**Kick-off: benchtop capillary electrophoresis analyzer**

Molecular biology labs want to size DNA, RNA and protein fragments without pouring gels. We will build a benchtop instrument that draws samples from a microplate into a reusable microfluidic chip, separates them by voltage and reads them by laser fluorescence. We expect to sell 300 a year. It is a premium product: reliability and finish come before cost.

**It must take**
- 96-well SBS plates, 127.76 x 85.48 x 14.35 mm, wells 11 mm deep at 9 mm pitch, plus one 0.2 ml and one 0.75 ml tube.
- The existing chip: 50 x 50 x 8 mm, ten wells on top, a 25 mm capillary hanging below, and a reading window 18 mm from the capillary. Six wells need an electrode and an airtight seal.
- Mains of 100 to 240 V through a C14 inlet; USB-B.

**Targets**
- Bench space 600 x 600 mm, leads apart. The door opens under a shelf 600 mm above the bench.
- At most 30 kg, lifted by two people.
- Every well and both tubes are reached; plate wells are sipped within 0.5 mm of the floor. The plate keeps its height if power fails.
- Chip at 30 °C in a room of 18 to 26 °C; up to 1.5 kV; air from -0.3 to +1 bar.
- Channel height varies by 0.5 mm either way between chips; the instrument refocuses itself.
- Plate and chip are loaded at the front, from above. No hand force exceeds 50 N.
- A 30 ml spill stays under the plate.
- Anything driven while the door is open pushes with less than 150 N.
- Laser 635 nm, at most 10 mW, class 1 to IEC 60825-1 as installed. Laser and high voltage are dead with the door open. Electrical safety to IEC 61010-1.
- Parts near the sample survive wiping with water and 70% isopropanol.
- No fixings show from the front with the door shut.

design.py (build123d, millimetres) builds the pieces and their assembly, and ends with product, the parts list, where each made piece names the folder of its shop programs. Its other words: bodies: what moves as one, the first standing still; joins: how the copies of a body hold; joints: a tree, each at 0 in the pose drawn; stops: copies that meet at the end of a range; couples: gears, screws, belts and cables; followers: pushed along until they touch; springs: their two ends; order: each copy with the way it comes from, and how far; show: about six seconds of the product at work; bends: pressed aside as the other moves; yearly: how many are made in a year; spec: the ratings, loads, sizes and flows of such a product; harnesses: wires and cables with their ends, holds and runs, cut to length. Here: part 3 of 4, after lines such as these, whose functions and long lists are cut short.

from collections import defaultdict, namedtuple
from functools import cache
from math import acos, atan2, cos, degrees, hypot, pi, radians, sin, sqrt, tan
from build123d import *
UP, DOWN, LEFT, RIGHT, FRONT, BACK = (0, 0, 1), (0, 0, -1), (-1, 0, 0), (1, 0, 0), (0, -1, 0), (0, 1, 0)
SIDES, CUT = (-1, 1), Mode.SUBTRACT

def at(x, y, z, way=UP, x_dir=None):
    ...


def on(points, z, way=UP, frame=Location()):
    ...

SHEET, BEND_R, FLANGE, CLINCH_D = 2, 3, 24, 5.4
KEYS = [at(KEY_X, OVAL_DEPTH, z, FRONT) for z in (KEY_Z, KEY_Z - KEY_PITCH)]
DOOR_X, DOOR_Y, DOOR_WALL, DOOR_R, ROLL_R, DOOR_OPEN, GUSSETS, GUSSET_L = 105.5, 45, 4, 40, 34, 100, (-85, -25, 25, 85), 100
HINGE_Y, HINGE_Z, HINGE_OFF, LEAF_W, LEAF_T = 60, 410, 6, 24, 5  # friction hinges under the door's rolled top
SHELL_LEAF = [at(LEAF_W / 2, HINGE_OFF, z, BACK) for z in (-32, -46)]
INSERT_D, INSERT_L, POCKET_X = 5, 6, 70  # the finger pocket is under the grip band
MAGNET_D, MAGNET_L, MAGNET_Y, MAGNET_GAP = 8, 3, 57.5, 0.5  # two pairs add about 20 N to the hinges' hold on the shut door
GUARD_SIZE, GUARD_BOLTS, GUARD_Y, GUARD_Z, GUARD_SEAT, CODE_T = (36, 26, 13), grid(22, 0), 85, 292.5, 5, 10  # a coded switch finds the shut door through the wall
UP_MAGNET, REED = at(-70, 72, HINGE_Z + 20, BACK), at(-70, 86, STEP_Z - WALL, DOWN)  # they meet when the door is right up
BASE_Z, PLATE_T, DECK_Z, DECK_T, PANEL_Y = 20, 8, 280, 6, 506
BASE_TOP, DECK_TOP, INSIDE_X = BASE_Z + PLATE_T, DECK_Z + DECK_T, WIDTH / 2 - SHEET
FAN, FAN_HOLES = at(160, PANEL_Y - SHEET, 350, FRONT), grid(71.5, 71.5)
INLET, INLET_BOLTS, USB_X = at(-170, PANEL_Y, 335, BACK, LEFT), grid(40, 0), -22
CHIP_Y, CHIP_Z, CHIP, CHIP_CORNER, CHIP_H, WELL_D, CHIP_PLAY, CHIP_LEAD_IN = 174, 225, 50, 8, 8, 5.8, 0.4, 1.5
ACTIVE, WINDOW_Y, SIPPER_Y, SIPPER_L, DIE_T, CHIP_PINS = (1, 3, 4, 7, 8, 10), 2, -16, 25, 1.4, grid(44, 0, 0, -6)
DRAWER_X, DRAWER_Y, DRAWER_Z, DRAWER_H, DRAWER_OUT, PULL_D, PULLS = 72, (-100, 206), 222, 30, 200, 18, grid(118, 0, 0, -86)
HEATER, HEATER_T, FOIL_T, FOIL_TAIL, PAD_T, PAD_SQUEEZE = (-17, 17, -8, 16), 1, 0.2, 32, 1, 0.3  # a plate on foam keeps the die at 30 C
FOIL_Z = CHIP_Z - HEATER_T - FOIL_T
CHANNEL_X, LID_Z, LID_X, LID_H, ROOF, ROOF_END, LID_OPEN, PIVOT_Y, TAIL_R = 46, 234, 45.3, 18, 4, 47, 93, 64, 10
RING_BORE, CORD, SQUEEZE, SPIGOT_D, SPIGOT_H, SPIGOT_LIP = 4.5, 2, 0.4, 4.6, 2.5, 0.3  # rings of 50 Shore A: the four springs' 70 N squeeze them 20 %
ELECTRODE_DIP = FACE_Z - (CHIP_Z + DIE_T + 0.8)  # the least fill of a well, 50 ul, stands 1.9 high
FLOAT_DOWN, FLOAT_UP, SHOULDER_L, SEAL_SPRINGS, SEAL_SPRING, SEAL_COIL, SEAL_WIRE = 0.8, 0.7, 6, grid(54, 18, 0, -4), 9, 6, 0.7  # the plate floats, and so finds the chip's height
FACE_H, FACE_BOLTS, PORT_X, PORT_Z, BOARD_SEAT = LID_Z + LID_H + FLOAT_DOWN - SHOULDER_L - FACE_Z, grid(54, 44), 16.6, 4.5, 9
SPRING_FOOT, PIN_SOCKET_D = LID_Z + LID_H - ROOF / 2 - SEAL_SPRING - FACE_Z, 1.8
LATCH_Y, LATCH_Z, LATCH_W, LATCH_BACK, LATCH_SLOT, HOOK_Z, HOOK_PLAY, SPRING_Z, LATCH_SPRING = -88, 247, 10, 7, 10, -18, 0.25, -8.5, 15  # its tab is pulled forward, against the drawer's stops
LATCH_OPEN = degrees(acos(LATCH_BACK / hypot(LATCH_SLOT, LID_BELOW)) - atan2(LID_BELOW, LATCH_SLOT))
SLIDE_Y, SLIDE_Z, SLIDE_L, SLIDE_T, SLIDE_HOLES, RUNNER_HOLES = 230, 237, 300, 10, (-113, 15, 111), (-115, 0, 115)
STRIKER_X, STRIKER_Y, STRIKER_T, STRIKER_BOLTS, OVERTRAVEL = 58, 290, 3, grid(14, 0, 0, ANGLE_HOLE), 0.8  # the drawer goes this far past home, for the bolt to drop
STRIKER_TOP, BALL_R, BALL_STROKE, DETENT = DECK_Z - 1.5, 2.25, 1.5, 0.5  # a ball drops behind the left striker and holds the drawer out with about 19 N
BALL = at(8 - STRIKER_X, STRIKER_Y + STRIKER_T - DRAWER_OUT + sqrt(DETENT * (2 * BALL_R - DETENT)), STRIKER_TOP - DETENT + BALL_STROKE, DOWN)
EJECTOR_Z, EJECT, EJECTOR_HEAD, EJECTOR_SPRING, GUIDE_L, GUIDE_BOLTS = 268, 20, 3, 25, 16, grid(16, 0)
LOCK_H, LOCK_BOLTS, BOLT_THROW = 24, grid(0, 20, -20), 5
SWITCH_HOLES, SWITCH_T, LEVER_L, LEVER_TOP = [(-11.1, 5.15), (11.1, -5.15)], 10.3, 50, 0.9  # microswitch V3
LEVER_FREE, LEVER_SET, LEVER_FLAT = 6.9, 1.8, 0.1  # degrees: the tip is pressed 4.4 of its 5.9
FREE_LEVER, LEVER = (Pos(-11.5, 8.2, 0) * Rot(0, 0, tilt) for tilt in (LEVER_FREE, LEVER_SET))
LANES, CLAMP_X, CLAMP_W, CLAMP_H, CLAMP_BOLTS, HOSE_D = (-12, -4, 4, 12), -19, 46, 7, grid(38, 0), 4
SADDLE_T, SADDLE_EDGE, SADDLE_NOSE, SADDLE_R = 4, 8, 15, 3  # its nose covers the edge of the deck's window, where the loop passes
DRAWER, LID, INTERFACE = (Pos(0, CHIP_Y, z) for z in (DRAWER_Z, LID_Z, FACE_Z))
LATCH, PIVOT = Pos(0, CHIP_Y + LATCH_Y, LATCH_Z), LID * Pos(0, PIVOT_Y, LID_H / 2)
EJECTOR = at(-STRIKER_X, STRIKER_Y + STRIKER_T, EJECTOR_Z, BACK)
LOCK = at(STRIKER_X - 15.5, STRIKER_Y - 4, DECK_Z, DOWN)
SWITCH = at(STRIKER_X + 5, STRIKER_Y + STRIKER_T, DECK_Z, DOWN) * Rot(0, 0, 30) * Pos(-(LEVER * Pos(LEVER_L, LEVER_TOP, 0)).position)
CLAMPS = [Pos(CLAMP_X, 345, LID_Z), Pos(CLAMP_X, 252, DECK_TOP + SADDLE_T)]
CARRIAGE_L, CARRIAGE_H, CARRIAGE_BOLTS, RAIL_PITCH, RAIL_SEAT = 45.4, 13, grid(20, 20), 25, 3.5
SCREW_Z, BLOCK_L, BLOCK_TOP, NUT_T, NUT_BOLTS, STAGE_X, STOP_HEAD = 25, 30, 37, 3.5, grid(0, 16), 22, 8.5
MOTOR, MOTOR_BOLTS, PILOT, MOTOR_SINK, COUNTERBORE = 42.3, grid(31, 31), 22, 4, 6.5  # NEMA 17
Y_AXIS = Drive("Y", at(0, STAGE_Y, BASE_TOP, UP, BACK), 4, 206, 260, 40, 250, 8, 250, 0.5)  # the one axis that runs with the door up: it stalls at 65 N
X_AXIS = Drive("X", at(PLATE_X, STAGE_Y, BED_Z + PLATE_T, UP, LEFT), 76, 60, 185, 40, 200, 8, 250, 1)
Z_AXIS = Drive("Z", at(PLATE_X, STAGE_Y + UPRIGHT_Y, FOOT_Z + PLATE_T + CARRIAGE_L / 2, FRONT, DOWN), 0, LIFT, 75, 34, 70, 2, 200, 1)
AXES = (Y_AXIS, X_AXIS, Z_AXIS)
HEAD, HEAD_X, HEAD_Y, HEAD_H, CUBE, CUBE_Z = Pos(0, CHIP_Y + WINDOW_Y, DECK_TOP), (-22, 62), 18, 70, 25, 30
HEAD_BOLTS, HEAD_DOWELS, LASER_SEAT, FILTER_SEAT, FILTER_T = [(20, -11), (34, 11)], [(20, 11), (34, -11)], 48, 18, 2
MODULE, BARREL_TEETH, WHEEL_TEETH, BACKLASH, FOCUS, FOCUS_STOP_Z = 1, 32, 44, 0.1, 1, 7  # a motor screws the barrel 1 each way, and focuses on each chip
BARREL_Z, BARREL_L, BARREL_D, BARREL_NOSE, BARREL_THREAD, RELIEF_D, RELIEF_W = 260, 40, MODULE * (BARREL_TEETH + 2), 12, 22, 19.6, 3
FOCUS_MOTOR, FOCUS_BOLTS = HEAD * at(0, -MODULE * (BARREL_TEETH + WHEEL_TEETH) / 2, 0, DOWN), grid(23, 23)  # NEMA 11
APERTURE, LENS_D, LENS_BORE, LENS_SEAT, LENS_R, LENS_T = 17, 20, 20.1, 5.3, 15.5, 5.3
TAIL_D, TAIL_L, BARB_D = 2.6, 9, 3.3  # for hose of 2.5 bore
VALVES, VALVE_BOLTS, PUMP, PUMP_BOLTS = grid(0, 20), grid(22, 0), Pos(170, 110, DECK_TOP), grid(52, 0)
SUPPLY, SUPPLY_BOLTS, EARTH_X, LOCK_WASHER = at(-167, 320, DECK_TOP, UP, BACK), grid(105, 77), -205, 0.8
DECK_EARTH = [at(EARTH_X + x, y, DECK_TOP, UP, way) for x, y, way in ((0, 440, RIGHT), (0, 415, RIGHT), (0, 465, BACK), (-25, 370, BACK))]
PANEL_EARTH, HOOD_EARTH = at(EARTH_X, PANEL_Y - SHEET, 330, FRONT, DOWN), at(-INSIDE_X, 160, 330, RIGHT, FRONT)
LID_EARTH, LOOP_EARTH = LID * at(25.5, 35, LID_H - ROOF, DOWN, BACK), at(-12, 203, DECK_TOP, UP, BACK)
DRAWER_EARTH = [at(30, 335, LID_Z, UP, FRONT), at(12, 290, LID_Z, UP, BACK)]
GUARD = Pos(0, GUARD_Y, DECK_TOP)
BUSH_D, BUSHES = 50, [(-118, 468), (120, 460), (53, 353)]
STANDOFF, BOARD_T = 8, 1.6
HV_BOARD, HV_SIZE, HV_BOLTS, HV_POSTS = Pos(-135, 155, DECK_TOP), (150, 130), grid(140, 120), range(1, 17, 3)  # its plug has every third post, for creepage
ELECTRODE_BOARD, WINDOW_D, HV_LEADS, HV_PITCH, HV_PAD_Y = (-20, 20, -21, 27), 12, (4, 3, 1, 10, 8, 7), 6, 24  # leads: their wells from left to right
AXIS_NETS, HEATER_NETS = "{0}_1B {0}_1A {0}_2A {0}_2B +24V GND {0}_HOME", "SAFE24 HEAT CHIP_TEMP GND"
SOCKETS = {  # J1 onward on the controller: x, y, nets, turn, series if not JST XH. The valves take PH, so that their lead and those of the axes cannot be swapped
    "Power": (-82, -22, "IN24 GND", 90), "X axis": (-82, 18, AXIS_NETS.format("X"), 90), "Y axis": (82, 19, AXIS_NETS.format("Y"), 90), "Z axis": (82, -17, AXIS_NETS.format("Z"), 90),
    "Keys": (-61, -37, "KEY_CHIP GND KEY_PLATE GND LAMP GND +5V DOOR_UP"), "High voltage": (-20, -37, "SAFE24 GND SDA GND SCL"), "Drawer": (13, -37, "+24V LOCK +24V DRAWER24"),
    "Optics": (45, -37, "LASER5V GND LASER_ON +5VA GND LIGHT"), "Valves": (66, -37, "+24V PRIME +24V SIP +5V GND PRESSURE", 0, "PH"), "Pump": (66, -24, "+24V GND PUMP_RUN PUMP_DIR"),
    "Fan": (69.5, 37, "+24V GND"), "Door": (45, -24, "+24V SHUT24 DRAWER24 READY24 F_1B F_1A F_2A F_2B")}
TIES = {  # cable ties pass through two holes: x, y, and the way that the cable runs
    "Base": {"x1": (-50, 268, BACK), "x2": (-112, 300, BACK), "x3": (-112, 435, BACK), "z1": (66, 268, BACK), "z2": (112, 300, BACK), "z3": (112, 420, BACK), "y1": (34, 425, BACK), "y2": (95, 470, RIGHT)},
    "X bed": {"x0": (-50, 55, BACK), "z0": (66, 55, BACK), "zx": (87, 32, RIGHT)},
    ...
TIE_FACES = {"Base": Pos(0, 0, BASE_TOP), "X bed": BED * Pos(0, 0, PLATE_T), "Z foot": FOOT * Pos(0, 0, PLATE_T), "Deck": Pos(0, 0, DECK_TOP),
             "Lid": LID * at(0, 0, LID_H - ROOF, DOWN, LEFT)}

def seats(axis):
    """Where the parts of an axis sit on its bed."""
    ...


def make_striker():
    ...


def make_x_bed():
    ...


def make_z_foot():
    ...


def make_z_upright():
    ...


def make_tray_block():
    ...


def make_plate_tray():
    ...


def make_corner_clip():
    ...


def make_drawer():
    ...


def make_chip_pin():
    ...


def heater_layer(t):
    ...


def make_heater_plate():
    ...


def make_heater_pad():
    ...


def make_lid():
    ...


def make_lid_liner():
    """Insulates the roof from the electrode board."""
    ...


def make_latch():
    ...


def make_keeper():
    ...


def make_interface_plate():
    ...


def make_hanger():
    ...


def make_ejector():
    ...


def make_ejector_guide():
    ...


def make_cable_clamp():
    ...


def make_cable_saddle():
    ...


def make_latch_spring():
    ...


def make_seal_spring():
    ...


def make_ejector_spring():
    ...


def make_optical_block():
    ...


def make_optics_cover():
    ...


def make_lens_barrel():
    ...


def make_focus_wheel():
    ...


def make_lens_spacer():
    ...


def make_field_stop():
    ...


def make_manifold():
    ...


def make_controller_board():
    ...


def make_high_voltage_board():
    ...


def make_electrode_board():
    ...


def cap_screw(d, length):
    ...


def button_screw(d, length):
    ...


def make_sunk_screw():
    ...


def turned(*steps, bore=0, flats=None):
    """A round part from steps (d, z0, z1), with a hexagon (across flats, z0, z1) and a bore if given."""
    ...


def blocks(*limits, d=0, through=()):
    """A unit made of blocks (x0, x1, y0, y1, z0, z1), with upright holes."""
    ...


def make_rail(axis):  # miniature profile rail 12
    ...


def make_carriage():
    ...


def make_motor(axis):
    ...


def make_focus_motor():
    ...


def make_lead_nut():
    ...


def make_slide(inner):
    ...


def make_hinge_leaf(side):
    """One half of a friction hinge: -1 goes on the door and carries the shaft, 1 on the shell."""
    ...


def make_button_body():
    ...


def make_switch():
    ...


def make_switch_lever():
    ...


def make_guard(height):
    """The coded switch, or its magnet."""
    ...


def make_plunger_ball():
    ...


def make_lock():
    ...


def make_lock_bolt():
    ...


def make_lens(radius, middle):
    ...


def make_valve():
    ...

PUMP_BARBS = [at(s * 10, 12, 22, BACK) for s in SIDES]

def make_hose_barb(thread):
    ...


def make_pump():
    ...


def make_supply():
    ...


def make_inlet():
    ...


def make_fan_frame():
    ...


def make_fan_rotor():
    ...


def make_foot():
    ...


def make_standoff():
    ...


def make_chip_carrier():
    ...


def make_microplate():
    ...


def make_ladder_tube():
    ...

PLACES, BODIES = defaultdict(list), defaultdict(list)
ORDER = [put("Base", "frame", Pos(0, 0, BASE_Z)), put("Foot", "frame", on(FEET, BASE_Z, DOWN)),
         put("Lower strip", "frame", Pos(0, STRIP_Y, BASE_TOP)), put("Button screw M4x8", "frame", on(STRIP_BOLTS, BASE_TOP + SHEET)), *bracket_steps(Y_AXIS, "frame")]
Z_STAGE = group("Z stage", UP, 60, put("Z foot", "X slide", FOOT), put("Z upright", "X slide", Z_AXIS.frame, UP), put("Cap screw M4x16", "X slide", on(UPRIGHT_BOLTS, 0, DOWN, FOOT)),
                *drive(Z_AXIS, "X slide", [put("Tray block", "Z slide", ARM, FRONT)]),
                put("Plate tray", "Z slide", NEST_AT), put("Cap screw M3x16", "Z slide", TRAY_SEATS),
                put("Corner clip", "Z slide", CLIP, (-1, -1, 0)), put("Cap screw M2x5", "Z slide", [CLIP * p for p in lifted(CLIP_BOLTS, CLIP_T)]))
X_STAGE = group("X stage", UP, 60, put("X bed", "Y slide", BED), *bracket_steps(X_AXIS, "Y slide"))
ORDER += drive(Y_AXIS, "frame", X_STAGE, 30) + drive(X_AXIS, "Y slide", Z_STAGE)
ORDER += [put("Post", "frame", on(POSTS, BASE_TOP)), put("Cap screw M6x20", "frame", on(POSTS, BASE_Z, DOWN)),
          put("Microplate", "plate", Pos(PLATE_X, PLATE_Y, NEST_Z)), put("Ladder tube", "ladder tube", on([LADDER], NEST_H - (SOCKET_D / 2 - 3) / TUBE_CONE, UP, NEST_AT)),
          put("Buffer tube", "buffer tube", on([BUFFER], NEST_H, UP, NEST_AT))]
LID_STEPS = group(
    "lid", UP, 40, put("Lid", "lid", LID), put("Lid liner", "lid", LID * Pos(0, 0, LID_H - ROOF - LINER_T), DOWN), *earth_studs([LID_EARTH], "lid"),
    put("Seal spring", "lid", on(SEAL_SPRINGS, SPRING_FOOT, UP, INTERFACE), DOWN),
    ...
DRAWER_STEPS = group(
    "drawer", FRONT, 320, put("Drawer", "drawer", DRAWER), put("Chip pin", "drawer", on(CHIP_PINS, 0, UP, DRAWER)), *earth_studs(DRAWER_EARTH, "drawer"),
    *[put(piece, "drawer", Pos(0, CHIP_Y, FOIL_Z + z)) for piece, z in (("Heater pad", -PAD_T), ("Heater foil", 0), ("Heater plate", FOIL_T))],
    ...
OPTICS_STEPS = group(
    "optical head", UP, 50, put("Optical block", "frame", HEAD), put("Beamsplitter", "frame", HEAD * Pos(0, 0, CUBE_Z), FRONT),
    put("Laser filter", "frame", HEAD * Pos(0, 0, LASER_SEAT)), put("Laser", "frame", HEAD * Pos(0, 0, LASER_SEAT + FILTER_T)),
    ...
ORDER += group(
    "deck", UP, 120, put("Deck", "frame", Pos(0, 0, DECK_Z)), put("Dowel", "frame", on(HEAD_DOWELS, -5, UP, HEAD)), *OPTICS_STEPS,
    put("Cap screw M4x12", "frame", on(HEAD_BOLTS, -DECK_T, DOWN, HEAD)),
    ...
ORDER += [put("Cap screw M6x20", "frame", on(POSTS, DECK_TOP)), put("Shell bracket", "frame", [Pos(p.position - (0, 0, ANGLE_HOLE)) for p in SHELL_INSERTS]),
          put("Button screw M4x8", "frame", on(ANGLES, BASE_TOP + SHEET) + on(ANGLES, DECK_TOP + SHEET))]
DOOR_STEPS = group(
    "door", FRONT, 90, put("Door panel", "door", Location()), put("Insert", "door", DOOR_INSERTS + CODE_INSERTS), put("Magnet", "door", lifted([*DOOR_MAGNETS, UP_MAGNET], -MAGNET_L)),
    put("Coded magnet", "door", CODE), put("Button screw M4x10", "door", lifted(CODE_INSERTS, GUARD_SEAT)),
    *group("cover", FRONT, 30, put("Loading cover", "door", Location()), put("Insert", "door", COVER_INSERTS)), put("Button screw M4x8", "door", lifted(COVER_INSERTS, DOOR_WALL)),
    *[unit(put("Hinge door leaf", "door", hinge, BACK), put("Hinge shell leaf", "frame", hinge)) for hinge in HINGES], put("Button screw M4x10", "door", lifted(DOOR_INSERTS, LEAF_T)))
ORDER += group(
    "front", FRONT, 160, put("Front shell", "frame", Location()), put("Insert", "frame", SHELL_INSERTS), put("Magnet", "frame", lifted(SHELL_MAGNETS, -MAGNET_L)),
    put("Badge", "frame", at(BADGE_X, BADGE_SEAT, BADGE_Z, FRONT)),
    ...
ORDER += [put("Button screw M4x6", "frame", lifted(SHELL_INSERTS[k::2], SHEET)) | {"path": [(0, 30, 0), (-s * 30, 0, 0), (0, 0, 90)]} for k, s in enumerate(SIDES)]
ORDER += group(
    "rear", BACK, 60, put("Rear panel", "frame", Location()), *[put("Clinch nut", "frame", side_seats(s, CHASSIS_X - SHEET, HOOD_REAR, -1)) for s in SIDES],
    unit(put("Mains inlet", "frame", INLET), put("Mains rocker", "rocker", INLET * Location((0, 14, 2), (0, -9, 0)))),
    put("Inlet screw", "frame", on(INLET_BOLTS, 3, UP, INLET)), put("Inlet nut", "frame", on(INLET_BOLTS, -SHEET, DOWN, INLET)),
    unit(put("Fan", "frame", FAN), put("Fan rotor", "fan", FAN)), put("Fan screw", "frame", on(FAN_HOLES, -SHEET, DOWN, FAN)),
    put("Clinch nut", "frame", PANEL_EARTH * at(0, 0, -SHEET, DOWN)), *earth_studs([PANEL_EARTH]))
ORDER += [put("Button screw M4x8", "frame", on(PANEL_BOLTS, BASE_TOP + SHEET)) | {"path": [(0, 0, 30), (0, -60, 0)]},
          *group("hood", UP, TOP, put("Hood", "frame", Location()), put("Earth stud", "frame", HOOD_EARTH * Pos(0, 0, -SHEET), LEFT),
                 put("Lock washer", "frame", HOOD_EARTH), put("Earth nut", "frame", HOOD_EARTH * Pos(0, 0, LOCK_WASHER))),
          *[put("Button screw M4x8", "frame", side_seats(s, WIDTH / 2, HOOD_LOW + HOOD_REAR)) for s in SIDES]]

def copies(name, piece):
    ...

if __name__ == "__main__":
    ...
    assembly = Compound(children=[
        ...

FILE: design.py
        *copies("X bed", make_x_bed()),  # X bed
        *copies("Z foot", make_z_foot()),  # Z foot
        *copies("Z upright", make_z_upright()),  # Z upright
        *copies("Tray block", make_tray_block()),  # Tray block
        *copies("Plate tray", make_plate_tray()),  # Plate tray
        *copies("Corner clip", make_corner_clip()),  # Corner clip
        *copies("Drawer", make_drawer()),  # Drawer
        *copies("Chip pin", make_chip_pin()),  # Chip pin
        *copies("Heater plate", make_heater_plate()),  # Heater plate
        *copies("Heater pad", make_heater_pad()),  # Heater pad
        *copies("Lid", make_lid()),  # Lid
        *copies("Lid liner", make_lid_liner()),  # Lid liner
        *copies("Latch", make_latch()),  # Latch
        *copies("Latch spring", make_latch_spring()),  # Latch spring
        *copies("Keeper", make_keeper()),  # Keeper
        *copies("Interface plate", make_interface_plate()),  # Interface plate
        *copies("Seal spring", make_seal_spring()),  # Seal spring
        *copies("Hanger", make_hanger()),  # Hanger
        *copies("Striker", make_striker()),  # Striker
        *copies("Ejector", make_ejector()),  # Ejector
        *copies("Ejector guide", make_ejector_guide()),  # Ejector guide
        *copies("Ejector spring", make_ejector_spring()),  # Ejector spring
        *copies("Cable clamp", make_cable_clamp()),  # Cable clamp
        *copies("Cable saddle", make_cable_saddle()),  # Cable saddle
        *copies("Optical block", make_optical_block()),  # Optical block
        *copies("Optics cover", make_optics_cover()),  # Optics cover
        *copies("Lens barrel", make_lens_barrel()),  # Lens barrel
        *copies("Focus wheel", make_focus_wheel()),  # Focus wheel
        *copies("Lens spacer", make_lens_spacer()),  # Lens spacer
        *copies("Field stop", make_field_stop()),  # Field stop
        *copies("Manifold", make_manifold()),  # Manifold
        *copies("Controller board", make_controller_board()),  # Controller board
        *copies("High voltage board", make_high_voltage_board()),  # High voltage board
        *copies("Electrode board", make_electrode_board()),  # Electrode board
        *copies("X rail", make_rail(X_AXIS)),  # X rail
        *copies("X carriage", make_carriage()),  # X carriage
        *copies("X motor", make_motor(X_AXIS)),  # X motor
        *copies("X lead screw", turned((8, -20, X_AXIS.screw))),  # X lead screw
        *copies("X nut", make_lead_nut()),  # X nut
        *copies("Y rail", make_rail(Y_AXIS)),  # Y rail
        *copies("Y carriage", make_carriage()),  # Y carriage
        *copies("Y motor", make_motor(Y_AXIS)),  # Y motor
        *copies("Y lead screw", turned((8, -20, Y_AXIS.screw))),  # Y lead screw
        *copies("Y nut", make_lead_nut()),  # Y nut
        *copies("Z rail", make_rail(Z_AXIS)),  # Z rail
        *copies("Z carriage", make_carriage()),  # Z carriage
        *copies("Z motor", make_motor(Z_AXIS)),  # Z motor
        *copies("Z lead screw", turned((8, -20, Z_AXIS.screw))),  # Z lead screw
        *copies("Z nut", make_lead_nut()),  # Z nut
        *copies("Focus motor", make_focus_motor()),  # Focus motor
        *copies("Focus shaft", turned((5, -20, 20))),  # Focus shaft
        *copies("Home sensor", blocks((-9, 14, -4, 4, 0, 7.4), d=3.1, through=[(0, 0)])),  # Home sensor
        *copies("Slide rail", make_slide(False)),  # Slide rail
        *copies("Slide runner", make_slide(True)),  # Slide runner
        *copies("Hinge door leaf", make_hinge_leaf(-1)),  # Hinge door leaf
        *copies("Hinge shell leaf", make_hinge_leaf(1)),  # Hinge shell leaf
        *copies("Button body", make_button_body()),  # Button body
        *copies("Button", turned((17, -0.3, 2.5))),  # Button
        *copies("Button nut", turned(flats=(25, 0, 3), bore=22)),  # Button nut
        *copies("Status LED", turned((5.8, 0, 1), (5, 0, 8.6)) + blocks((-1.5, 1.5, -0.25, 0.25, -4, 0))),  # Status LED
        *copies("Interlock switch", make_switch()),  # Interlock switch
        *copies("Switch lever", make_switch_lever()),  # Switch lever
        *copies("Door switch", make_guard(GUARD_SIZE[2])),  # Door switch
        *copies("Coded magnet", make_guard(CODE_T)),  # Coded magnet
        *copies("Reed switch", blocks((-7, 7, -11.5, 11.5, 0, 6))),  # Reed switch
        *copies("Magnet", turned((MAGNET_D, 0, MAGNET_L))),  # Magnet
        *copies("Drawer lock", make_lock()),  # Drawer lock
        *copies("Lock bolt", make_lock_bolt()),  # Lock bolt
        *copies("Ball plunger", turned((8, -16, 0)) - turned((2 * BALL_R + 0.1, -10, 0)) - blocks((-4, 4, -0.6, 0.6, -16, -14.5))),  # Ball plunger
        *copies("Plunger ball", make_plunger_ball()),  # Plunger ball
        *copies("Heater foil", heater_layer(FOIL_T) + blocks((-3, 3, HEATER[3], FOIL_TAIL, 0, FOIL_T), (-3, 3, FOIL_TAIL - 4, FOIL_TAIL, 0, 2))),  # Heater foil
        *copies("Laser", turned((12, 0, 35))),  # Laser
        *copies("Laser filter", turned((12, 0, FILTER_T))),  # Laser filter
        *copies("Beamsplitter", Box(CUBE, CUBE, CUBE)),  # Beamsplitter
        *copies("Objective lens", make_lens(20.7, 4.2)),  # Objective lens
        *copies("Emission filter", turned((20, 0, FILTER_T))),  # Emission filter
        *copies("Detector lens", make_lens(LENS_R, LENS_T)),  # Detector lens
        *copies("Detector", turned((LENS_D, 0, 10), (25, 10, 28))),  # Detector
        *copies("Pump", make_pump()),  # Pump
        *copies("Air filter", turned((5, 0, 22), (18, 9, 14), bore=TAIL_D) - turned((BARB_D, 4, 22))),  # Air filter
        *copies("Valve", make_valve()),  # Valve
        *copies("Pressure sensor", turned((5, -5, 0), (10, 0, 24), flats=(11, 0, 5))),  # Pressure sensor
        *copies("Hose barb", make_hose_barb(5)),  # Hose barb
        *copies("Lid barb", make_hose_barb(10)),  # Lid barb
        *copies("Cable bush", turned((BUSH_D + 4, 0, 1.5), (BUSH_D - 0.2, -DECK_T - 1, 0), (BUSH_D + 1, -DECK_T - 1.5, -DECK_T - 0.1), bore=BUSH_D - 3)),  # Cable bush
        *copies("Power supply", make_supply()),  # Power supply
        *copies("Mains inlet", make_inlet()),  # Mains inlet
        *copies("Mains rocker", Box(17.6, 12.8, 6)),  # Mains rocker
        *copies("Fan", make_fan_frame()),  # Fan
        *copies("Fan rotor", make_fan_rotor()),  # Fan rotor
        *copies("Foot", make_foot()),  # Foot
        *copies("Standoff", make_standoff()),  # Standoff
        *copies("Electrode", turned((1, -ELECTRODE_DIP, BOARD_SEAT + BOARD_T + 0.5))),  # Electrode
        *copies("Pin socket", turned((PIN_SOCKET_D, -3.5, 0), (2.3, 0, 0.4), bore=1)),  # Pin socket
        *copies("O-ring", Torus((RING_BORE + CORD) / 2, CORD / 2)),  # O-ring
        *copies("Chip carrier", make_chip_carrier()),  # Chip carrier
        *copies("Chip die", blocks((-18.5, 18.5, -21, 16, 0, DIE_T))),  # Chip die
        *copies("Chip sipper", turned((0.4, -SIPPER_L, 0))),  # Chip sipper
        *copies("Microplate", make_microplate()),  # Microplate
        *copies("Ladder tube", make_ladder_tube()),  # Ladder tube
        *copies("Buffer tube", turned((7.9, -20, 10), (10, 0, 2)) - turned((6.5, -19, 10))),  # Buffer tube
        *copies("Insert", turned((INSERT_D, -INSERT_L, 0), bore=4)),  # Insert
        *copies("Clinch nut", turned((CLINCH_D, -0.9, 0), (7.9, 0, 2), bore=4)),  # Clinch nut
        *copies("Wave washer", turned((10, 0, 0.6), bore=5.3)),  # Wave washer
        *copies("Lock washer", turned((8, 0, LOCK_WASHER), bore=4.3)),  # Lock washer
        *copies("Large washer", turned((12, 0, 1), bore=4.3)),  # Large washer
        *copies("E-clip", turned((9, 0, 0.7), bore=4) - blocks((-1.7, 1.7, -5, 0, 0, 0.7))),  # E-clip
        *copies("Hinge pin", turned((5, 0, 40))),  # Hinge pin
        *copies("Latch pin", turned((3, 0, 30))),  # Latch pin
        *copies("Dowel", turned((4, 0, 10))),  # Dowel
        *copies("Set screw", turned((3, -7.25, 0), (1.5, -8, 0)) - turned(flats=(1.5, -1.8, 0))),  # Set screw
        *copies("Stop screw", cap_screw(5, 6)),  # Stop screw
        *copies("Focus stop", cap_screw(3, 12)),  # Focus stop
        *copies("Hub screw", turned((3, -7.5, 0), (2, -8, 0)) - turned(flats=(1.5, -2, 0))),  # Hub screw
        *copies("Shoulder screw", turned((3, -7, 0), (4, 0, SHOULDER_L), (7, SHOULDER_L, 9)) - turned(flats=(2, 7.5, 9))),  # Shoulder screw
        *copies("Inlet screw", make_sunk_screw()),  # Inlet screw
        *copies("Inlet nut", turned(flats=(5.5, 0, 4), bore=3)),  # Inlet nut
        *copies("Plunger nut", turned(flats=(13, 0, 4), bore=8)),  # Plunger nut
        *copies("Earth screw", cap_screw(4, 6)),  # Earth screw
        *copies("Earth stud", turned((4, 0, 8))),  # Earth stud
        *copies("Earth nut", turned(flats=(7, 0, 3.2), bore=4)),  # Earth nut
        *copies("Slide screw", turned((8, 0, 1.5), (4, -5, 0)) - turned(flats=(2, 0, 2))),  # Slide screw
        *copies("Cap screw M2x5", cap_screw(2, 5)),  # Cap screw M2x5
        *copies("Cap screw M2x10", cap_screw(2, 10)),  # Cap screw M2x10
        *copies("Cap screw M2.5x8", cap_screw(2.5, 8)),  # Cap screw M2.5x8
        *copies("Cap screw M3x8", cap_screw(3, 8)),  # Cap screw M3x8
        *copies("Cap screw M3x12", cap_screw(3, 12)),  # Cap screw M3x12
        *copies("Cap screw M3x16", cap_screw(3, 16)),  # Cap screw M3x16
        *copies("Cap screw M3x30", cap_screw(3, 30)),  # Cap screw M3x30
        *copies("Cap screw M3x35", cap_screw(3, 35)),  # Cap screw M3x35
        *copies("Cap screw M4x12", cap_screw(4, 12)),  # Cap screw M4x12
        *copies("Cap screw M4x16", cap_screw(4, 16)),  # Cap screw M4x16
        *copies("Cap screw M4x25", cap_screw(4, 25)),  # Cap screw M4x25
        *copies("Cap screw M6x20", cap_screw(6, 20)),  # Cap screw M6x20
        *copies("Button screw M3x6", button_screw(3, 6)),  # Button screw M3x6
        *copies("Button screw M4x6", button_screw(4, 6)),  # Button screw M4x6
        *copies("Button screw M4x8", button_screw(4, 8)),  # Button screw M4x8
        *copies("Button screw M4x10", button_screw(4, 10)),  # Button screw M4x10
        *copies("Fan screw", button_screw(5, 12)),  # Fan screw
    ])


def made(material, finish, *names, **more):
    return {name: {"folder": name.lower().replace(" ", "_"), "material": material, "finish": finish, **more} for name in names}


def bought(what, material, finish, grams, **more):
    return {"bought": what, "material": material, "finish": finish, "grams": grams, **more}


def threads(d, pitch, depth, places=(Location(),), male=False):
    return [{"male": male, "d": d, "pitch": pitch, "from": spot(p), "to": spot(p, 0, 0, -depth)} for p in places]


def spot(frame, x=0, y=0, z=0):
    return [round(v, 3) for v in (frame * Pos(x, y, z)).position]


def joint(name, kind, parent, where, axis, span=None, **more):
    return {"name": name, "type": kind, "on": parent, "moves": name, "at": where, "axis": axis, **({"range": span} if span else {}), **more}


BLUE, GREY, ALUMINIUM, STAINLESS = "#0a55e6 paint", "#c4c8c6 paint", "aluminium 6061-T6", "stainless steel 304"
PUSH_BUTTON, MICROSWITCH = "vandal-proof push button for a 22 mm hole, momentary, 5 A", "lever microswitch V3, long lever 50 mm, 5 A 250 V"
BALL_SLIDE, TORQUE_HINGE = "ball slide 27 x 300, two rails, opens 210, 12 kg", "torque hinge, flag type, 3 N m, for M4"  # two hold three times the 2 N m of the open door
SOLENOID, MAINS_INLET = "solenoid lock with sprung bevelled bolt, 24 V 12 W, frame 39 x 28 x 24, stroke 5", "IEC appliance inlet with switch and fuse, C14, 10 A, screwed, prewired, fuse T 2.5 A"
AXIAL_FAN, SIPPER_CHIP = "axial fan 80 x 80 x 25, 24 V 2.4 W, 64 m3/h", "quartz sipper chip in its carrier, 10 wells"
SMALL_STEPPER, BALL_PLUNGER = "NEMA 11 stepper motor, 32 long, shaft 5 x 20, run at 0.3 A", "ball plunger M8 x 16, slot, steel, 15 to 30 N"
PIECES = {
    **made("cast polyurethane", BLUE, "Front shell", "Door panel"), **made("cast polyurethane", GREY, "Loading cover"),
    **made("aluminium 5052-H32", BLUE, "Hood"), **made("aluminium 5052-H32", GREY, "Lower strip", "Rear panel"),
    **made("aluminium 5052-H32", "aluminium", "Badge", "Shell bracket"), **made("aluminium 5052-H32", "black anodised aluminium", "Optics cover", "Heater plate"),
    **made("aluminium tooling plate", "aluminium", "Base", "Deck", "X bed"),
    **made(ALUMINIUM, "aluminium", "Post", "Motor bracket", "Nut block", "Z foot", "Z upright", "Manifold"),
    **made(ALUMINIUM, "black anodised aluminium", "Drawer", "Lid", "Optical block", "Lens spacer", "Field stop"), **made("brass C360", "blackened brass", "Lens barrel"),
    **made("PC", "black plastic", "Lid liner"), **made("foam", "black rubber", "Heater pad"),
    **made("acetal (POM)", "#e8dfc4 plastic", "Tray block", "Ejector guide", "Cable clamp", "Cable saddle", "Focus wheel"), **made("acetal (POM)", "#8f9396 plastic", "Plate tray"),
    **made("PEEK", "#d6cfc0 plastic", "Interface plate"), **made("acrylic", "#1c2140 plastic", "Lamp lens"), **made("mild steel S235", "zinc steel", "Hanger"),
    **made(STAINLESS, "stainless steel", "Keeper", "Striker"), **made("stainless steel 303", "stainless steel", "Latch", "Ejector", "Chip pin"),
    **made("stainless spring steel 301", "stainless steel", "Corner clip", flexible=True), **made("spring steel", "steel", "Latch spring", "Ejector spring", "Seal spring"),
    **made("FR4", "green plastic", "Controller board", "High voltage board", "Electrode board"),
    "Home sensor": bought("inductive proximity sensor 8 x 23, senses 2.5 sideways, NPN, 24 V 0.3 W", "pbt", "black plastic", 15),
    "Slide rail": bought(BALL_SLIDE, "zinc steel", "zinc steel", 89), "Slide runner": bought(BALL_SLIDE, "zinc steel", "zinc steel", 67),
    "Hinge door leaf": bought(TORQUE_HINGE, "zinc steel", "zinc steel", 58),
    "Hinge shell leaf": bought(TORQUE_HINGE, "zinc steel", "zinc steel", 58, threads=threads(4, 0.7, LEAF_T, SHELL_LEAF)),
    "Button body": bought(PUSH_BUTTON, STAINLESS, "stainless steel", 29, threads=threads(22, 1, 16, male=True)),
    "Button": bought(PUSH_BUTTON, STAINLESS, "stainless steel", 5),
    "Button nut": bought(PUSH_BUTTON, "nickel brass", "nickel", 5, threads=threads(22, 1, -3)),
    "Set screw": bought("nylon-tipped socket set screw M3 x 8", STAINLESS, "stainless steel", 0.3, threads=threads(3, 0.5, 7.25, male=True)),  # in one piece with its tip
    "Slide screw": bought("ultra-low head socket screw M4 x 5, head 8 x 1.5", "zinc steel", "zinc steel", 1, threads=threads(4, 0.7, 5, male=True)),
    "Cable bush": bought("snap bushing for a 50 mm hole, 6 mm panel", "pa6", "black plastic", 3),
    "Interlock switch": bought(MICROSWITCH, "pbt", "black plastic", 6.1), "Switch lever": bought(MICROSWITCH, STAINLESS, "stainless steel", 1),
    "Door switch": bought("coded magnetic safety switch 36 x 26 x 13, two channels, on at 10 mm, off at 20 mm, 24 V 0.4 A", "pbt", "red plastic", 25),
    "Coded magnet": bought("coded magnet for a safety switch, 36 x 26 x 10", "pbt", "red plastic", 18),
    "Reed switch": bought("reed switch 23 x 14 x 6, self-adhesive, normally open, 0.5 A", "pbt", "black plastic", 4),
    "Focus motor": bought(SMALL_STEPPER, "laminated steel", "black paint", 104, threads=threads(2.5, 0.45, 2.5, on(FOCUS_BOLTS, 0))), "Focus shaft": bought(SMALL_STEPPER, STAINLESS, "steel", 6),
    "Ball plunger": bought(BALL_PLUNGER, "mild steel", "blackened steel", 4.8, threads=threads(8, 1.25, 16, male=True)), "Plunger ball": bought(BALL_PLUNGER, "bearing steel", "steel", 0.4),
    "Heater foil": bought("self-limiting PTC foil heater 34 x 24 with thermistor, adhesive on both sides, 24 V 3 W, 50 C at most", "polyimide", "#b9792a plastic", 0.5),
    "Pin socket": bought("pin receptacle for 1 mm pins, open bottom, solder mount", "brass", "gold", 0.05),
    "Shoulder screw": bought("shoulder screw 4 x 6, M3, A2", STAINLESS, "stainless steel", 1.8, threads=threads(3, 0.5, 7, male=True)),
    "Large washer": bought("large or penny washer ISO7093 M4, 12 x 1, zinc steel", "zinc steel", "zinc steel", 0.8),
    "Drawer lock": bought(SOLENOID, "zinc steel", "zinc steel", 130), "Lock bolt": bought(SOLENOID, "nickel-plated steel", "steel", 7),
    # The objective makes the laser's fan a line 1.4 long across the channel, which covers the play of chip and drawer
    "Laser": bought("laser diode module 12 x 35, 635 nm 10 mW, with collimator, 2 degree line lens, monitor diode and regulator, 5 V 0.4 W", "brass", "brass", 18),
    "Laser filter": bought("band-pass filter 635 nm, 12 x 2", "glass", "clear", 0.6), "Emission filter": bought("band-pass filter 685 nm, 20 x 2", "glass", "clear", 1.6),
    "Beamsplitter": bought("dichroic beamsplitter cube 25 mm, short pass 660 nm", "glass", "clear", 39),
    "Objective lens": bought("singlet lens 20 mm, plano-convex, f 40 mm, glass", "glass", "clear", 2.3),
    "Detector lens": bought("singlet lens 20 mm, plano-convex, f 30 mm, glass", "glass", "clear", 2.8),
    "Detector": bought("amplified photodiode detector 20 mm, 5 V 0.1 W", "aluminium", "black paint", 25),
    "Pump": bought("peristaltic air pump, reversible, brushless, 24 V 5 W", "pbt", "dark grey plastic", 110),
    "Air filter": bought("push-on air filter, PTFE membrane 0.2 um", "pp", "white plastic", 2),
    "Valve": bought("3/2 solenoid valve 10 mm, manifold mount with gasket, -0.9 to 2 bar, vents when off, 24 V 1 W", "pbt", "black plastic", 12),
    "Pressure sensor": bought("pressure sensor M5, -1 to 2 bar, 5 V 0.05 W", STAINLESS, "stainless steel", 14, threads=threads(5, 0.8, 5, male=True)),
    "Hose barb": bought("hose barb fitting M5 with sealing ring, hose bore 2.5", "nickel brass", "nickel", 2, threads=threads(5, 0.8, 5, male=True)),
    "Lid barb": bought("hose barb fitting M5, long thread, with sealing ring, hose bore 2.5", "PVDF", "white plastic", 0.6, threads=threads(5, 0.8, 10, male=True)),
    "Power supply": bought("enclosed power supply 24 V 108 W, 4.5 A, 129 x 97 x 30, input 100 to 240 V", "aluminium", "aluminium", 340, threads=threads(3, 0.5, 3, on(SUPPLY_BOLTS, 0, DOWN))),
    "Mains inlet": bought(MAINS_INLET, "pa6", "black plastic", 27), "Mains rocker": bought(MAINS_INLET, "pc", "red plastic", 1.5),
    "Fan": bought(AXIAL_FAN, "pbt", "black plastic", 44), "Fan rotor": bought(AXIAL_FAN, "pbt", "dark grey plastic", 30),
    "Foot": bought("instrument foot 25 x 20, bonded to a steel stud M6 x 8, 26 kg", "rubber", "black rubber", 16, threads=threads(6, 1, PLATE_T, male=True)),
    "Standoff": bought("hexagon standoff M3 x 8, male-female", "nickel brass", "nickel", 1.6, threads=threads(3, 0.5, 5, male=True) + threads(3, 0.5, 6, [Pos(0, 0, STANDOFF)])),
    "Fan screw": bought("self-tapping fan screw 5 x 12", "zinc steel", "zinc steel", 2.4, threads=threads(5, -1.6, 12, male=True)),
    "Lock washer": bought("serrated lock washer M4, DIN 6798 A", "spring steel", "zinc steel", 0.15),
    "Electrode": {"bought": "platinum wire with 10 % iridium, 1 mm, cut to length", "material": "platinum", "finish": "silver"},
    "O-ring": {"bought": f"ORING {RING_BORE}x{CORD}", "material": "silicone 50 Shore A"}, "Status LED": {"bought": "LED 5"},
    "Chip carrier": bought(SIPPER_CHIP, "acrylic", "#1346b8 plastic", 9, prop=True), "Chip die": bought(SIPPER_CHIP, "quartz glass", "clear", 4, prop=True),
    "Chip sipper": bought(SIPPER_CHIP, "quartz glass", "#b9792a plastic", 0.01, prop=True),
    "Microplate": bought("96-well microplate, SBS", "PP medical", "#9fdcc8 plastic", 45, prop=True),
    "Ladder tube": bought("tube 0.2 ml", "PP medical", "clear", 0.2, prop=True), "Buffer tube": bought("tube 0.75 ml", "PP medical", "clear", 0.6, prop=True),
    **{name: {"bought": size} for name, size in {
        "Insert": "INSERT M4x6", "Clinch nut": "CLINCH M4", "Wave washer": "DIN137 M5", "E-clip": "DIN6799 4",
        "Hinge pin": "ISO2338 5x40", "Latch pin": "ISO2338 3x30", "Dowel": "ISO2338 4x10", "Magnet": f"MAGNET {MAGNET_D}x{MAGNET_L}",
        "Focus stop": "ISO4762 M3x12", "Hub screw": "ISO4026 M3x8", "Inlet screw": "ISO10642 M3x10", "Inlet nut": "ISO10511 M3", "Plunger nut": "ISO4035 M8",
        "Stop screw": "ISO4762 M5x6", "Earth screw": "ISO4762 M4x6", "Earth stud": "STUD M4x8", "Earth nut": "ISO4032 M4"}.items()},
    **{name: {"bought": name.replace("Cap screw", "ISO4762").replace("Button screw", "ISO7380")} for name in PLACES if " screw M" in name},
}
PIECES["Lens barrel"]["threads"] = threads(BARREL_THREAD, 1, BARREL_L - BARREL_NOSE - RELIEF_W, [Pos(0, 0, BARREL_L)], True)
PIECES["Optical block"]["threads"] = threads(BARREL_THREAD, 1, -15)

OPEN = {"door": DOOR_OPEN}
TRAY_OUT, PULLED = OPEN | {"Y screw": 360 * Y_AXIS.away / Y_AXIS.lead}, OPEN | {"bolt": BOLT_THROW, "drawer": DRAWER_OUT}

RAISED, GEARING = PULLED | {"latch": LATCH_OPEN, "lid": LID_OPEN}, WHEEL_TEETH / BARREL_TEETH
RINSE = PLACES["Buffer tube"][0].position - (0, CHIP_Y + SIPPER_Y, 0)
AT_BUFFER = {"X screw": -360 * RINSE.X / X_AXIS.lead, "Y screw": 360 * RINSE.Y / Y_AXIS.lead}  # the tubes take the whole lift
JOINTS = [
    joint("door", "hinge", "frame", (0, HINGE_Y, HINGE_Z), LEFT, (0, DOOR_OPEN), holds_by=["Hinge shell leaf-1", "Hinge door leaf-1"]),  # and by the magnets when shut
    joint("drawer switch", "hinge", "frame", spot(SWITCH * LEVER, z=SWITCH_T / 2), DOWN, (LEVER_FLAT - LEVER_SET, LEVER_FREE - LEVER_SET)),
    joint("focus drive", "hinge", "frame", spot(FOCUS_MOTOR), UP, (-360 * FOCUS / GEARING, 360 * FOCUS / GEARING)),
    joint("focus", "screw", "frame", spot(HEAD), UP, (-360 * FOCUS, 360 * FOCUS), pitch=1),
    joint("detent", "slide", "frame", spot(BALL), UP, (0, BALL_STROKE)),
    joint("chip button", "slide", "frame", spot(KEYS[0]), BACK, (0, 3)), joint("plate button", "slide", "frame", spot(KEYS[1]), BACK, (0, 3)),
    joint("rocker", "hinge", "frame", spot(INLET, 0, 14, 2), UP, (0, 18)), joint("fan", "hinge", "frame", spot(FAN), FRONT),
    joint("bolt", "slide", "frame", spot(LOCK, 0, 0, LOCK_H / 2), LEFT, (0, BOLT_THROW)),
    joint("drawer", "slide", "frame", (0, SLIDE_Y, SLIDE_Z), FRONT, (-OVERTRAVEL, DRAWER_OUT), after=OPEN | {"bolt": BOLT_THROW}, holds_by=["Lock bolt-1", "Striker-2"]),
    joint("ejector", "slide", "frame", spot(EJECTOR), FRONT, (-OVERTRAVEL, EJECT)),
    joint("lid", "hinge", "drawer", spot(PIVOT), LEFT, (0, LID_OPEN), after=PULLED | {"latch": LATCH_OPEN}, holds_by=["Wave washer-1", "Lid-1"]),  # only near upright; lower down it sinks shut
    joint("latch", "hinge", "lid", spot(LATCH), RIGHT, (0, LATCH_OPEN), after=PULLED),
    joint("interface", "slide", "lid", spot(INTERFACE, *FACE_BOLTS[0], FACE_H + SHOULDER_L / 2), UP, (-FLOAT_DOWN, FLOAT_UP), after=RAISED),
    joint("chip", "slide", "drawer", (0, CHIP_Y, CHIP_Z), UP, (0, 40), comes_out=True, lifts_off=True, after=RAISED),
    *[joint(body, "slide", "Z slide", spot(PLACES[piece][0]), UP, (0, 25), comes_out=True, lifts_off=True, after=TRAY_OUT)
      for body, piece in (("plate", "Microplate"), ("ladder tube", "Ladder tube"), ("buffer tube", "Buffer tube"))],
]
STOPS = [("door", 0, "Door panel-1", "Front shell-1"), ("door", DOOR_OPEN, "Door panel-1", "Front shell-1"),
         ("drawer", -OVERTRAVEL, "Striker-1", "Stop screw-4"), ("drawer", DRAWER_OUT, "Striker-1", "Stop screw-6"),
         ("plate", 0, "Microplate-1", "Plate tray-1"), ("ladder tube", 0, "Ladder tube-1", "Plate tray-1"), ("buffer tube", 0, "Buffer tube-1", "Plate tray-1"),
         ("ejector", EJECT, "E-clip-2", "Ejector guide-1"), ("lid", 0, "Lid-1", "Drawer-1"), ("lid", LID_OPEN, "Lid-1", "Drawer-1"),
         ("latch", 0, "Latch-1", "Lid-1"), ("latch", LATCH_OPEN, "Latch-1", "Lid-1"), ("chip", 0, "Chip carrier-1", "Drawer-1"),
         ("interface", -FLOAT_DOWN, "Shoulder screw-1", "Lid-1"), ("interface", FLOAT_UP, "Interface plate-1", "Lid liner-1"),
         *[("focus", s * 360 * FOCUS, "Lens barrel-1", "Focus stop-1") for s in SIDES]]
COUPLES = [{"follows": "focus", "drive": "focus drive", "ratio": -GEARING, "between": ["Lens barrel-1", "Focus wheel-1"]}]
# The controller keeps Z down while X, Y or the drawer move, and X at 0 while the tray is in the opening; Y needs the door open only beyond the wells
for a, bed, home_stop, far_stop in zip(AXES, ("frame", "Y slide", "X slide"), ("Motor bracket-1", "Motor bracket-2", "Z foot-1"), ("Stop screw-2", "Stop screw-3", "Stop screw-1")):
    n, toward, turns, first = a.name, Plane(a.frame).x_dir, 360 / a.lead, {"X": {}, "Y": OPEN, "Z": AT_BUFFER}[a.name]
    guide, stepper = f"profile rail and carriage miniature 12, long, {a.rail} long, 3.72 kN", f"NEMA 17 stepper motor, {a.motor} long, run at {a.amps} A, with nut and lead screw Tr8 x {a.lead} cut to {a.screw}"
    PIECES |= {f"{n} rail": bought(guide, "bearing steel", "ground steel", 0.65 * a.rail),
               f"{n} carriage": bought(guide, "bearing steel", "ground steel", 54, threads=threads(3, 0.5, 3.5, on(CARRIAGE_BOLTS, CARRIAGE_H))),
               f"{n} motor": bought(stepper, "laminated steel", "black paint", 7 * a.motor, threads=threads(3, 0.5, 4.5, on(MOTOR_BOLTS, 0))),
               f"{n} lead screw": bought(stepper, STAINLESS, "steel", a.screw / 3, threads=threads(8, 2, a.screw - 3, [Pos(0, 0, a.screw)], True)),
               f"{n} nut": bought(stepper, "brass", "brass", 14, threads=threads(8, 2, 15, [Pos(0, 0, 5)]))}
    JOINTS += [joint(f"{n} screw", "hinge", bed, spot(a.frame, 0, 0, SCREW_Z), tuple(toward), (-a.home * turns, a.away * turns), after=first),
               joint(f"{n} slide", "slide", bed, spot(a.frame, 0, 0, 5), tuple(-toward), (-a.home, a.away), after=first)]
    STOPS += [(f"{n} slide", -a.home, f"{n} carriage-1", home_stop), (f"{n} slide", a.away, f"{n} carriage-1", far_stop)]
    COUPLES += [{"follows": f"{n} slide", "drive": f"{n} screw", "ratio": 1 / turns, "starts": a.lead // 2, "between": [f"{n} nut-1", f"{n} lead screw-1"]}]


# Wiring and hoses

def end(copy, by, frame, **more):
    """The wires leave along the frame's z, in a row along its x."""
    return {"on": copy, "by": by, "at": spot(frame), "out": tuple(Plane(frame).z_dir), "row": tuple(Plane(frame).x_dir), **more}


def harness(name, after, ends, *runs, **content):
    stations = [s for run in runs for s in (run["via"] if "via" in run else run) if s in HOLDS]
    return {"name": name, "after": after, "ends": ends, "holds": {s: HOLDS[s] for s in stations}, "runs": list(runs), **content}


def loom(socket, after, pins, ends, *runs, mm2=0.08, amps=0.35, screened=None):
    """From a socket of the controller to the pins, in the order of its nets, with one cable to each unit."""
    plug, cores = {"board": "Controller board-1", "ref": f"J{list(SOCKETS).index(socket) + 1}", "keyed": f"label {socket}"}, defaultdict(list)
    for k, (net, pin) in enumerate(zip(SOCKETS[socket][2].split(), pins.split())):
        cores[pin[:-2]].append([net, str(k + 1), pin[-1], SUPPLY_COLOURS.get(net, COLOURS[k]), 1 if "motor" in pin else amps])
    return harness(socket, after, ends | {"ctl": plug}, *runs,
                   cables=[{"kind": f"{len(c)}x{mm2} {'screened' if name == screened else 'robot'} cable", "from": "ctl", "to": name, "cores": c} for name, c in cores.items()])


def axis_loom(axis, sensor, *runs):
    ends = {"motor": end(f"{axis.name} motor-1", "JST PH 6", seats(axis)["motor"][0] * at(MOTOR / 2, 0, 5.5 - axis.motor, RIGHT)),
            "home": end(f"Home sensor-{sensor}", "lead", seats(axis)["sensor"][0] * at(-9, 0, 3.7, LEFT), pitch=1.2)}
    return loom(f"{axis.name} axis", "@deck", "motor.1 motor.4 motor.3 motor.6 home.1 home.2 home.3", ends, *runs)


def switch_end():
    tabs = {"1": spot(SWITCH, -9, -16, SWITCH_T / 2), "2": spot(SWITCH, 19, -1.75, SWITCH_T / 2)}
    return end("Interlock switch-1", "solder", SWITCH * at(-9, -16, SWITCH_T / 2, FRONT), pins=tabs)


def terminals(middle):
    return end("Power supply-1", "fork", SUPPLY * at(62.5, middle, 19, RIGHT), pitch=9.5)


def lug(seat):
    return end(f"Earth screw-{PLACES['Lock washer'].index(seat) + 1}", "ring M4", seat * RING)


def barb(k, kind="Hose barb"):
    return end(f"{kind}-{k}", "fitting", PLACES[kind][k - 1] * Pos(0, 0, TAIL_L))


def hose(name, start, finish, *via):
    return harness(name, "@deck", {"a": start, "b": finish}, ["a", *via, "b"], cables=[{"kind": "PU hose 4x2.5", "d": HOSE_D, "from": "a", "to": "b"}])


RING = at(0, 0, 0, RIGHT, UP)
SUPPLY_COLOURS, COLOURS = {"IN24": "red", "+24V": "red", "+5V": "orange", "GND": "black"}, "white grey yellow blue violet brown pink green".split()
HOLDS = {name: {"tie": f"{plate}-1", "at": spot(TIE_FACES[plate], x, y, 4), "along": way} for plate, ties in TIES.items() for name, (x, y, way) in ties.items()}
HOLDS |= {f"{lane}{k + 1}": {"by": f"Cable clamp-{k + 1}", "at": spot(clamp, x, 0, HOSE_D / 2), "along": BACK}
          for k, clamp in enumerate(CLAMPS) for lane, x in zip(("suction", "leads", "heater", "pressure"), LANES)}
HOLDS["groove"] = {"by": "tape", "on": "Drawer-1", "at": (0, CHIP_Y + 82, FOIL_Z + 1), "along": BACK}
LOW, HIGH = DECK_TOP + 4, DECK_TOP + 35  # wires lie on the deck, and arch over the plugs
STAGE_LOOP, DRAWER_LOOP, LOOP_AT = 205, 240, (398, (LID_Z + DECK_TOP + SADDLE_T + HOSE_D) / 2)
HOOD_SLACK = [(-243, 75, HIGH - 8), (-244, 150, LOW + 6), (-243, 300, LOW + 2), (-243, 420, HIGH), (-236, 470, HIGH - 10)]  # the hood lifts right off and stands behind, with its earth wire on
HARNESSES = [
    harness("Mains", "@rear", {"inlet": end("Mains inlet-1", "spade 4.8", INLET * at(0, 17.5, -26, DOWN), pitch=8), "supply": terminals(11.75)}, ["inlet", 95, "supply"],
            wires=[["N", "inlet.1", "supply.1", "0.75 mm2 blue", 1], ["L", "inlet.2", "supply.2", "0.75 mm2 brown", 1]]),
    *[harness(name, "@rear", {"a": start, "b": lug(seat)}, ["a", *way, "b"], wires=[["PE", "a.1", "b.1", "0.75 mm2 green-yellow"]]) for seat, (name, start, *way) in zip(DECK_EARTH, (
        ("Earth", end("Mains inlet-1", "spade 4.8", INLET * at(0, -11.5, -26, DOWN)), 60), ("Supply earth", terminals(-2.5), 45), ("Panel earth", lug(PANEL_EARTH), 48),
        ("Hood earth", end("Earth stud-1", "ring M4", HOOD_EARTH * RING), 600, *HOOD_SLACK)))],
    harness("Lid earth", "@deck", {"a": lug(LID_EARTH), "b": lug(DRAWER_EARTH[0])}, ["a", 112, "b"], wires=[["PE", "a.1", "b.1", "0.5 mm2 flex green-yellow"]]),
    loom("Power", "@deck", "supply.1 supply.2", {"supply": terminals(-26.25)}, ["ctl", 105, (-102, 430, HIGH + 8), "supply"], mm2=0.34, amps=2),
    axis_loom(X_AXIS, 3, ["motor", 130, (-130, 355, 90), (-70, 345, 78), "x0"], ["home", 55, "x0"],
              ["x0", STAGE_LOOP, (-50, 408, 52), "x1", 125, (-80, 240, 31), "x2", 138, "x3", 355, (-116, 472, 80), (-116, 474, LOW), (-100, 474, HIGH), "ctl"]),
    axis_loom(Y_AXIS, 2, ["motor", 60, "y1"], ["home", 150, (29, 303, 31), (40, 325, 30), "y1"], ["y1", 90, "y2", 355, (128, 472, 80), (120, 470, LOW), (100, 475, HIGH), "ctl"]),
    axis_loom(Z_AXIS, 1, ["motor", 150, (-40, 264, 100), (-34, 280, 130), (-30, 335, 130), "zz"], ["home", 100, (-32, 290, 152), (-28, 335, 132), "zz"],
              ["zz", 260, (155, 345, 98), "zx", 36, "z0", STAGE_LOOP, (66, 408, 52), "z1", 110, (89, 244, 31), "z2", 123, "z3", 355, (112, 452, 80), (117, 449, LOW), (100, 440, HIGH), "ctl"]),
    loom("Keys", "@front", "chip.1 chip.2 plate.1 plate.2 lamp.1 lamp.2 reed.1 reed.2",
         {"lamp": end("Status LED-1", "solder", PLACES["Status LED"][0] * at(0, 0, -4, DOWN), pitch=2.5), "reed": end("Reed switch-1", "lead", REED * at(-7, 0, 3, LEFT), pitch=1.2),
          **{name: end(f"Button body-{k + 1}", "spade 2.8", KEYS[k] * at(0, 0, -31, DOWN), pitch=11) for k, name in enumerate(("chip", "plate"))}},
         ["ctl", 100, (-65, 400, HIGH), "keys1", 140, "keys2", 125, "keys3", 107, "keys4", 130, "lamp"], ["keys4", 80, "chip"], ["keys4", 65, "plate"], ["keys4", 205, (-195, 70, HIGH), "reed"]),
    loom("High voltage", "@deck", "board.1 board.2 board.3 board.4 board.5", {"board": {"board": "High voltage board-1", "ref": "J1"}},
         ["ctl", 150, (-38, 402, HIGH), "hv1", 135, "hv2", 98, (-198, 210, HIGH), "board"]),
    loom("Drawer", "@deck", "coil.1 coil.2 switch.1 switch.2", {"coil": end("Drawer lock-1", "lead", LOCK * at(-30, -14, 18, FRONT), pitch=2), "switch": switch_end()},
         ["ctl", 70, (25, 410, HIGH - 5), "lock", 105, (42, 355, DECK_Z), (25, 335, DECK_Z - 18), "coil"], ["lock", 62, (46, 360, DECK_Z), "switch"], amps=0.5),
    loom("Optics", "@deck", "laser.1 laser.2 laser.3 detector.1 detector.2 detector.3",
         {"laser": end("Laser-1", "lead", PLACES["Laser"][0] * Pos(0, 0, 35), pitch=1.2), "detector": end("Detector-1", "lead", PLACES["Detector"][0] * Pos(0, 0, 28), pitch=1.2)},
         ["ctl", 118, (36, 398, HIGH + 8), "optics1", 90, "optics2", 170, (15, 195, HIGH + 60), "laser"], ["optics2", 155, (72, 222, HIGH - 10), "detector"], screened="detector"),
    loom("Valves", "@deck", "prime.1 prime.2 sip.1 sip.2 sensor.1 sensor.2 sensor.3",
         {"sensor": end("Pressure sensor-1", "lead", PLACES["Pressure sensor"][0] * Pos(0, 0, 24), pitch=1.2),
          **{name: end(f"Valve-{k + 1}", "lead", PLACES["Valve"][k] * at(8, 0, 26, RIGHT), pitch=2) for k, name in enumerate(("sip", "prime"))}},
         ["ctl", 150, (82, 405, HIGH), "air", 72, "sensor"], ["air", 150, "sip"], ["air", 135, "prime"]),
    loom("Pump", "@deck", "pump.1 pump.2 pump.3 pump.4", {"pump": end("Pump-1", "lead", PUMP * at(14, -42, 22, RIGHT), pitch=1.2)},
         ["ctl", 140, (88, 420, HIGH), "pump1", 130, "pump2", 122, "pump3", 120, (210, 90, HIGH - 15), "pump"]),
    loom("Fan", "@rear", "fan.1 fan.2", {"fan": end("Fan-1", "lead", FAN * at(-40, -20, 12, LEFT), pitch=1.2)}, ["ctl", 70, "fan"]),
    loom("Door", "@deck", "switch.1 switch.2 switch.3 switch.4 focus.1 focus.2 focus.3 focus.4",
         {"switch": end("Door switch-1", "lead", GUARD * at(GUARD_SIZE[0] / 2, 6, 6.5, RIGHT), pitch=1.2), "focus": end("Focus motor-1", "lead", FOCUS_MOTOR * at(14, 0, -27, RIGHT), pitch=1.2)},
         ["ctl", 150, (58, 412, HIGH + 14), "door1", 87, "door2", 135, (102, 215, LOW), "door3", 70, "door4", 67, "switch"], ["door4", 85, "focus"]),
    harness("Electrode leads", "@deck", {"a": {"board": "Electrode board-1", "ref": "J1", "out": BACK, "after": "Electrode board-1"}, "b": {"board": "High voltage board-1", "ref": "J2"}},
            ["a", 16, "roof"], {"via": ["roof", 134, "leads1", DRAWER_LOOP, (CLAMP_X + LANES[1], *LOOP_AT), "leads2", 150, (-50, 182, HIGH + 15), "b"], "cover": "sleeve"},
            wires=[[f"HV{n}", f"a.{k + 1}", f"b.{HV_POSTS[k]}", f"AWG26 silicone 3000 V {COLOURS[k]}", 0.001] for k, n in enumerate(HV_LEADS)]),
    harness("Heater", "@deck", {"foil": end("Heater foil-1", "lead", at(0, CHIP_Y + FOIL_TAIL, FOIL_Z + 1, BACK), pitch=1.3, after="Heater foil-1"), "board": {"board": "High voltage board-1", "ref": "J3"},
                                "drawer": lug(DRAWER_EARTH[1]), "deck": lug(LOOP_EARTH)},
            ["foil", 50, "groove", 92, "heater1"], ["drawer", 55, "heater1"], {"via": ["heater1", DRAWER_LOOP, (CLAMP_X + LANES[2], *LOOP_AT), "heater2"], "cover": "sleeve"},
            ["heater2", 40, "deck"], ["heater2", 130, (-35, 226, LOW + 12), "heater3", 92, (-170, 216, HIGH), "board"],
            wires=[["PE", "drawer.1", "deck.1", "0.5 mm2 flex green-yellow"],
                   *[[net, f"foil.{k + 1}", f"board.{k + 1}", f"AWG26 silicone {COLOURS[k]}", 0.15] for k, net in enumerate(HEATER_NETS.split())]]),
    hose("Suction hose", barb(1, "Lid barb"), barb(1), 137, "suction1", DRAWER_LOOP, (CLAMP_X + LANES[0], *LOOP_AT), "suction2", 165),
    hose("Pressure hose", barb(2, "Lid barb"), barb(2), 139, "pressure1", DRAWER_LOOP, (CLAMP_X + LANES[3], *LOOP_AT), "pressure2", 138),
    hose("Pump hose", end("Pump-1", "fitting", PUMP * PUMP_BARBS[0] * Pos(0, 0, TAIL_L)), barb(3), 58),
]


# Routine work: the forces are worked out from springs, friction and weights

def act(name, moved, grip, where, by, *curve):
    return {"act": name, "joint": moved, "from": curve[0][0], "to": curve[-1][0], "grip": grip, "at": where, "hold": "Base-1", "by": by, "curve": curve, "source": "worked"}


LID_NOSE, DRAWER_NOSE, DRAWER_PULL = spot(LID, 10, LATCH_Y, LID_H), spot(DRAWER, PULLS[1][0], DRAWER_Y[0], DRAWER_H / 2), spot(DRAWER, PULLS[1][0], PULLS[1][1] - PULL_D / 2, DRAWER_H - 6)
